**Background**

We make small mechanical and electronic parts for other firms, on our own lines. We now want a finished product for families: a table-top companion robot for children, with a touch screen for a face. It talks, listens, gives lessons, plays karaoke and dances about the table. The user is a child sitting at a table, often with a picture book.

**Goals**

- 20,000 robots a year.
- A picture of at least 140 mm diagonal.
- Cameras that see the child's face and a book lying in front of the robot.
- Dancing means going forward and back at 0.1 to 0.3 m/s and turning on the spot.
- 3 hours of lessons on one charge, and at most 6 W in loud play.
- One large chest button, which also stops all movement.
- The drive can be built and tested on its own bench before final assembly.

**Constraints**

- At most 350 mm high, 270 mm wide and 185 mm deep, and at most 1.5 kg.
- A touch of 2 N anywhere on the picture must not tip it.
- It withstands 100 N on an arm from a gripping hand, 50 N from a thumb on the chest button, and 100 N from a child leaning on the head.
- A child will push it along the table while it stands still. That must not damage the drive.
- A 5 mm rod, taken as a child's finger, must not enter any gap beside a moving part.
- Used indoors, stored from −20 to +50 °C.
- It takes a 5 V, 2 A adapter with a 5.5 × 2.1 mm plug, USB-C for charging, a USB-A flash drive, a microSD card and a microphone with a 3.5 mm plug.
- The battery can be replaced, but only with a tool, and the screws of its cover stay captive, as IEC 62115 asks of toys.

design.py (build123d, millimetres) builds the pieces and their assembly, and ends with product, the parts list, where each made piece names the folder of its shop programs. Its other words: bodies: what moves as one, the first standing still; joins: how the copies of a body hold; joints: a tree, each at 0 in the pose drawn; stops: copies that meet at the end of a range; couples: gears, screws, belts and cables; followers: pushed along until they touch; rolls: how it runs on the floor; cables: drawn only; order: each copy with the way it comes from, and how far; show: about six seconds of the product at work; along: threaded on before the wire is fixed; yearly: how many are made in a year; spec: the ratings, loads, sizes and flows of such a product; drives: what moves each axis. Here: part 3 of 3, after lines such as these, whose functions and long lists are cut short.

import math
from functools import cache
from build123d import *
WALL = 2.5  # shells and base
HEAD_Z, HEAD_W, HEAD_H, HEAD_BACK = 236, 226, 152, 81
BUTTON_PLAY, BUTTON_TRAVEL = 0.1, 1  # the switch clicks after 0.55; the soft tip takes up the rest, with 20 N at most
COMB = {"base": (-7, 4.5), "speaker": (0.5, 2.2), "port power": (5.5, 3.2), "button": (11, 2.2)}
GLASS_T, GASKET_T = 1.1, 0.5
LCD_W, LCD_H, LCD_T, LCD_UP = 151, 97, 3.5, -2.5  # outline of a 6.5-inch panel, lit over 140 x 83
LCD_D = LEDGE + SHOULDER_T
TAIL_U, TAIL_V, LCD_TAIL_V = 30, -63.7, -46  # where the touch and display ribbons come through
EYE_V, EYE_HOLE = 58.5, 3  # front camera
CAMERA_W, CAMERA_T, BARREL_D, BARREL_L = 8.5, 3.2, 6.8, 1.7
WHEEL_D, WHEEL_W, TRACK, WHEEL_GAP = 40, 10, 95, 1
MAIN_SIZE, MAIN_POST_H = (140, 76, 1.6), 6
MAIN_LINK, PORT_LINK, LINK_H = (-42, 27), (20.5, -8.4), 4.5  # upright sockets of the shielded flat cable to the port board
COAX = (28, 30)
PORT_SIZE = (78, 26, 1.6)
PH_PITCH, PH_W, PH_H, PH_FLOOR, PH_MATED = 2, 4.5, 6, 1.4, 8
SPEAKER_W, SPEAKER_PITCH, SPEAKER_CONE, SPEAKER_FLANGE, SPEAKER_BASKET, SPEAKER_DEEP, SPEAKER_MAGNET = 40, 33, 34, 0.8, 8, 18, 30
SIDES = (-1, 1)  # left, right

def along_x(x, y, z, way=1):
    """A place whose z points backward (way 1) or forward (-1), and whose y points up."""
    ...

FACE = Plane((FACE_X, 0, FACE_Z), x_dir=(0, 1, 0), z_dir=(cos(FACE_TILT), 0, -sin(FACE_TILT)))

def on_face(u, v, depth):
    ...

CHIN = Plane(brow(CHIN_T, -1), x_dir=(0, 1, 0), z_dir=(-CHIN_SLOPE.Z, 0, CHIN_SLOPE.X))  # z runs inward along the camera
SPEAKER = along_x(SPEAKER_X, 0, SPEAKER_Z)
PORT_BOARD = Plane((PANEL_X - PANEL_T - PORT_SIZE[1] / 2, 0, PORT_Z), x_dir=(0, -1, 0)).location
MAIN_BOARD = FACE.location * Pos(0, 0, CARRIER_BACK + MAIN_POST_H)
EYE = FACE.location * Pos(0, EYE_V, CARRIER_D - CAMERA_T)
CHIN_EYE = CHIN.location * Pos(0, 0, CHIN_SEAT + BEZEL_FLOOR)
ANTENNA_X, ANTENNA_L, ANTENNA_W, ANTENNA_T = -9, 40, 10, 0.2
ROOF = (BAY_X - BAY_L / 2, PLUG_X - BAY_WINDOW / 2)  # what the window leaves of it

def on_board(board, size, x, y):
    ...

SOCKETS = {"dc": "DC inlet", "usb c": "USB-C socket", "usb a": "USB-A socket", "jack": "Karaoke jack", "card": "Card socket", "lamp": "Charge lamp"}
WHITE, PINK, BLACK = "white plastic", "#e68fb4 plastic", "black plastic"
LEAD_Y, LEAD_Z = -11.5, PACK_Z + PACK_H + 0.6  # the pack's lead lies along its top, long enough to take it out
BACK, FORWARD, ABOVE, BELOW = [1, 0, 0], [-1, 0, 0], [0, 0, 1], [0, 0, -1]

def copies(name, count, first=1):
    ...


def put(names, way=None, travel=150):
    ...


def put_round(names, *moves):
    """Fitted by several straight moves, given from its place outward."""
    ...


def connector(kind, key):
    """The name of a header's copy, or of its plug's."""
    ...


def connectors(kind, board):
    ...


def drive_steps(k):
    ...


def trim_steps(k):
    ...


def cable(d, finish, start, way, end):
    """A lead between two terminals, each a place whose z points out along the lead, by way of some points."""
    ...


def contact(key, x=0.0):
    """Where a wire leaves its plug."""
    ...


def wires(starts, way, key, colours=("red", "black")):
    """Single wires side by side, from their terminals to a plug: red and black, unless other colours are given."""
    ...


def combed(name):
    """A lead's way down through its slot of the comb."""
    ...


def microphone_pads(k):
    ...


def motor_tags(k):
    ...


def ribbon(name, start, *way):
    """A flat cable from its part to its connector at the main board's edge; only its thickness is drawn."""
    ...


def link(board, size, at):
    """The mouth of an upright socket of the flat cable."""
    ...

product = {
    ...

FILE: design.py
    # Supply rails, each at its heaviest draw
    #   VIN    5 V, 1.8 A from the DC inlet or the USB-C socket, through a 2.5 A fuse and the port power harness to the BQ24192 charger, which limits it so.
    #          It takes less from a source that sags, works from 9 and 12 V adapters too, and shuts off from 18 V; from 20 V a clamp trips the fuse
    #   VSYS   3.0 to 4.4 V, 9.8 W from the charger's power path: the load comes before the charge, and the pack makes up what VIN lacks, without a gap.
    #          VCORE 3.5 W, +5V 2.9 W, LED 1.8 W, amplifier 1.6 W
    #   VBAT   3.7 V, 4.7 A from the protected pack (VSYS 3.2 A at the end of the charge, motors 1.5 A), through a 6.3 A fuse; 0.12 ohm in all to VSYS.
    #          Three 2 A contacts and three AWG 24 wires a pole, in the pack's lead and in the base harness
    #   VCORE  3.8 V, 0.9 A from a step-up converter that passes a higher VSYS straight through: processor module 2 W, and three linear regulators
    #   +3V3   0.25 A: display logic, touch sensor, memory card, stop circuit, and a 2.8 V regulator that biases the microphones alone
    #   +2V8   0.05 A and +1V8 0.07 A: cameras
    #   +5V    0.5 A from a step-up converter, behind a load switch that is open while the processor is off: flash-drive socket
    #   LED    9.6 V, 0.16 A from a step-up current source: backlight
    #   VMOT   VBAT, 1.5 A behind a power transistor that only the stop circuit turns on: motor driver
    #   A lesson takes 5.3 W (VCORE 3.0, backlight 1.5, sound 0.3, dances 0.3, leads 0.2) and loud play 6 W: 3.3 and 2.9 h from the 17.5 Wh above 3.1 V
    # Loads and sensors
    #   wheel motors: one bridge each of the DRV8847 on the motor board, limited to 0.75 A; two wires each
    #   loudspeaker: class D amplifier on the main board, 1.4 W at 3.7 V, two wires
    #   microphones and chest button: inputs of the processor module, two wires each
    #   karaoke microphone: tip and sleeve of the jack, for mono and stereo plugs, by the port power harness
    #   state of charge: a gauge on VBAT, read over the charger's I2C bus; the processor warns, and shuts down at 3.1 V
    #   stop: any press of the button clears a latch that cuts VMOT at once, without the processor, until that arms it anew; a watchdog cuts VMOT too,
    #         0.1 s after the processor's last pulse. Held for 6 s, the button makes the module's power manager switch off, whatever the software does
    #   display, touch sensor and cameras: a ribbon each; antenna: coaxial lead; pack thermistor: charger, by the base harness
    #   memory card and both USB pairs: a shielded 24-way flat cable of 90 ohm, with ground between all lines and clamp diodes at the sockets
    # The leads to the base and the rear shell hang in loops under the comb, so that either comes off by 80 before it is unplugged.
    # Each harness of 8 or 12 wires is one sleeve that ends at the middle of its plug
    "cables": [
        ribbon("display", FACE.location * Pos(0, LCD_TAIL_V, LCD_D + LCD_T), on_face(0, LCD_TAIL_V, 12)),
        ribbon("touch", FACE.location * Pos(TAIL_U, TAIL_V, GLASS_T), on_face(TAIL_U, TAIL_V + 1.3, 5.5), on_face(TAIL_U, -54, 13.5)),
        ribbon("front camera", EYE * Pos(0, -2.5, CAMERA_T), on_face(0, EYE_V - 2.5, 10.5), on_face(0, 49, 15.5)),
        ribbon("chin camera", CHIN_EYE * Pos(-CAMERA_W / 2, 0, CAMERA_T - 0.4) * Rot(0, -90, 0), (-54.5, -16, 183.5), (-49, -23, 192)),
        cable(1.13, BLACK, Pos(ANTENNA_X, ANTENNA_L / 2 - 2, HEAD_Z + HEAD_H / 2 - WALL - 0.6) * Rot(180, 0, 0),
              [(-10, 23, 290), (-13, 28, 270)], on_board(MAIN_BOARD, MAIN_SIZE, *COAX) * Pos(0, 0, 1.2)),
        cable(COMB["base"][1], "grey plastic", contact("main base"), [(-17, -42, 210), (-18, -18, 192), (-29, -7, 173), *combed("base"),
              (-36, -12, 126), (-44, -34, 108), (-40, -48, 84), (-22, -42, 70), (-8, -28, 80), (8, -14, 88), (25, -4, 73)], contact("motor base")),
        cable(0.3, "#b8bcc0 plastic", link(MAIN_BOARD, MAIN_SIZE, MAIN_LINK), [(0, -40, 252), (4, -32, 208), (-8, -20, 176), (-10, -18, 146),
              (-2, -26, 124), (6, -38, 100), (8, -46, 74), (17, -48, 66), (24, -46, 88), (31, -36, 92), (41, -24, 72)], link(PORT_BOARD, PORT_SIZE, PORT_LINK)),
        cable(COMB["port power"][1], "grey plastic", contact("main port power"), [(-7, -45, 229), (-6, -16, 202), (-25, 3, 176), *combed("port power"),
              (-23, 12, 127), (-8, 22, 100), (2, 26, 72), (15, 43, 68), (20, 46, 92), (31, 31, 100), (41, 19, 83)], contact("port port power")),
        *wires(microphone_pads(0), [(-28, -22, 150), (-12, -12, 162), (-2, 14, 188), (1, 36, 222), (-2, 52, 247)], "main left microphone"),
        *wires(microphone_pads(1), [(-29, 21, 151), (-21, 21, 174), (-9, 42, 216), (-7, 53, 237)], "main right microphone"),
        *wires([contact("button lead", side * PH_PITCH / 2) for side in SIDES],
               [(-47, 2, 91), (-39, 9, 110), *combed("button")[::-1], (-30, 14, 174), (-16, 44, 210), (-13, 54, 225)], "main button"),
        *wires([SPEAKER * Pos(side * 3, SPEAKER_MAGNET / 2 + 2.5, -SPEAKER_BASKET - 0.25) * Rot(-90, 0, 0) for side in SIDES],
               [(41, 0, 127), (26, 0, 126), (16, 0, 92), (2, 0, 78), (-14, 0, 92), (-29, 0, 128), *combed("speaker")[::-1], (-18, 10, 170), (-6, 40, 196), (-18, 54, 211)], "main speaker"),
        *wires(motor_tags(0), [(-36, 13, 46), (-32, 15, 58), (-12, 16, 63), (5, 22, 62)], "motor left motor"),
        *wires(motor_tags(1), [(-10, -13, 46), (-3, -13, 56), (4, 0, 60), (7, 12, 60)], "motor right motor"),
        *wires([along_x(ROOF[0] + 3, LEAD_Y + 1.2 * k, LEAD_Z) for k in range(-3, 4)],
               [(-24, LEAD_Y, LEAD_Z), (-10, LEAD_Y, LEAD_Z), (2, -3, LEAD_Z + 0.2)], "motor battery", (*3 * ["red"], *3 * ["black"], "yellow")),
    ],
    "order": [
        put("Front shell-1"),
        {"group": "chin camera", "steps": [put("Camera bezel-1"), put("Camera window-1", -CHIN.z_dir, 10), put("Camera-2", CHIN.z_dir, 10), put("Camera pad-1", CHIN.z_dir, 10)]},
        put_round("@chin camera", 4 * CHIN.z_dir, (90, 0, 0)), put("Camera clamp-1", BACK), put(copies("Camera screw", 2), BACK),
        *[step for n in (1, 2) for step in (
            {"group": f"microphone {n}", "steps": [put(f"Microphone boot-{n}"), put(f"Microphone-{n}", BACK, 10)]}, put(f"@microphone {n}", BACK))],
        put_round("Antenna-1", (0, 0, -3), (40, 0, 0)),
        {"group": "button board", "steps": [put("Button board-1"), put(["Switch body-1", "Switch plunger-1"], FORWARD, 10), put(connectors("Header", "button"), BACK, 10)]},
        {"group": "cap", "steps": [put("Chest button-1"), put("Button tip-1", BACK, 10)]},
        put("Button ring-1", BACK), put("@cap", BACK), put("@button board", BACK), put(copies("Button screw", 2), BACK),
        put("Display gasket-1", FORWARD, 60), put("Cover glass-1", FORWARD, 60), put("LCD-1", BACK),
        {"group": "carrier", "steps": [put("Display carrier-1"), put(copies("Display pad", 2), -FACE.z_dir, 15), put("Camera-1", -FACE.z_dir, 15)]},
        put("@carrier", BACK), put(copies("Carrier screw", 4), BACK),
        {"group": "main board", "steps": [put("Main board-1"), put(["Processor module-1", *connectors("Header", "main")], FACE.z_dir, 15), put("Heat spreader-1", FACE.z_dir, 15)]},
        put("@main board", BACK), put(copies("Main board screw", 4), FACE.z_dir, 90),
        put(connectors("Plug", "main"), FACE.z_dir, 90), put(connectors("Plug", "button"), BACK),
        *trim_steps(0), *trim_steps(1),
        put(["@left arm"], BACK), put(["@right arm"], BACK), put(copies("Arm screw", 4), BACK), put("@left ear", BACK), put("@right ear", BACK), put("Base frame-1", BACK, 170),
        {"group": "port board", "steps": [put("Port board-1"), put([*[f"{name}-1" for name in SOCKETS.values()], *connectors("Header", "port")], ABOVE, 15)]},
        {"group": "speaker", "steps": [put(["Speaker frame-1", "Speaker cone-1"]), put("Speaker gasket-1", BACK, 10)]},
        {"group": "back", "steps": [
            put("Rear shell-1"), put("@speaker", FORWARD), put(copies("Speaker screw", 4), FORWARD), put("@port board", FORWARD), put("Port clamp-1", FORWARD),
            put(copies("Port screw", 2), FORWARD), put_round(connectors("Plug", "port"), (0, 0, 9), (-80, 0, 0))]},
        put("@back", BACK), put(copies("Shell screw", 8), BACK),
        *drive_steps(0), *drive_steps(1),
        {"group": "motor board", "steps": [put("Motor board-1"), put(connectors("Header", "motor")[:-1], ABOVE, 10), put(connector("Header", "motor battery"), BELOW, 10)]},
        {"group": "base", "steps": [
            put("Base dish-1"), put(["Castor housing-1", "Castor ball-1"], BELOW, 20),
            put("@left drive", ABOVE, 70), put("@right drive", ABOVE, 70), put(copies("Drive screw", 8), ABOVE, 70),
            put("@motor board", ABOVE, 40), put(copies("Motor board screw", 2), ABOVE, 40), put(connectors("Plug", "motor")[:-1], ABOVE, 40)]},
        put("@base", BELOW, 80), put(copies("Base screw", 4), BELOW, 40),
        put("Battery pad-1", BELOW, 40), put(connector("Plug", "motor battery"), BELOW, 50), put("Battery pack-1", BELOW, 40),
        # The door's screws are turned through its holes until their waists run free
        {"group": "door", "steps": [put("Battery door-1"), put(copies("Door screw", 2), BELOW, 20)]}, put("@door", BELOW, 20),
    ],
    "show": [
        {"move": {"button": BUTTON_TRAVEL}, "seconds": 0.3}, {"move": {"button": 0}, "light": True, "seconds": 0.3},
        {"move": {"roll": 120}, "seconds": 1.3}, {"move": {"roll": 0}, "seconds": 1.3},
        *[{"move": {"left wheel": -turn * TRACK / WHEEL_D, "right wheel": turn * TRACK / WHEEL_D}, "seconds": seconds} for turn, seconds in ((80, 1), (-40, 1.5), (0, 0.6))],
    ],
    "spec": {"size": [164, 240, 312], "grams": 1250, "volts": 3.7, "watts": 6, "run_hours": 3,
             "loads": [{"on": "Left arm dome-1", "newtons": 100, "way": [0, 1, 0]}, {"on": "Chest button-1", "newtons": 50, "way": BACK},
                       {"on": "Rear shell-1", "newtons": 100, "way": BELOW, "at": [10, 0, HEAD_Z + HEAD_H / 2]}]},  # a grip, a thumb, and a child leaning on it
}
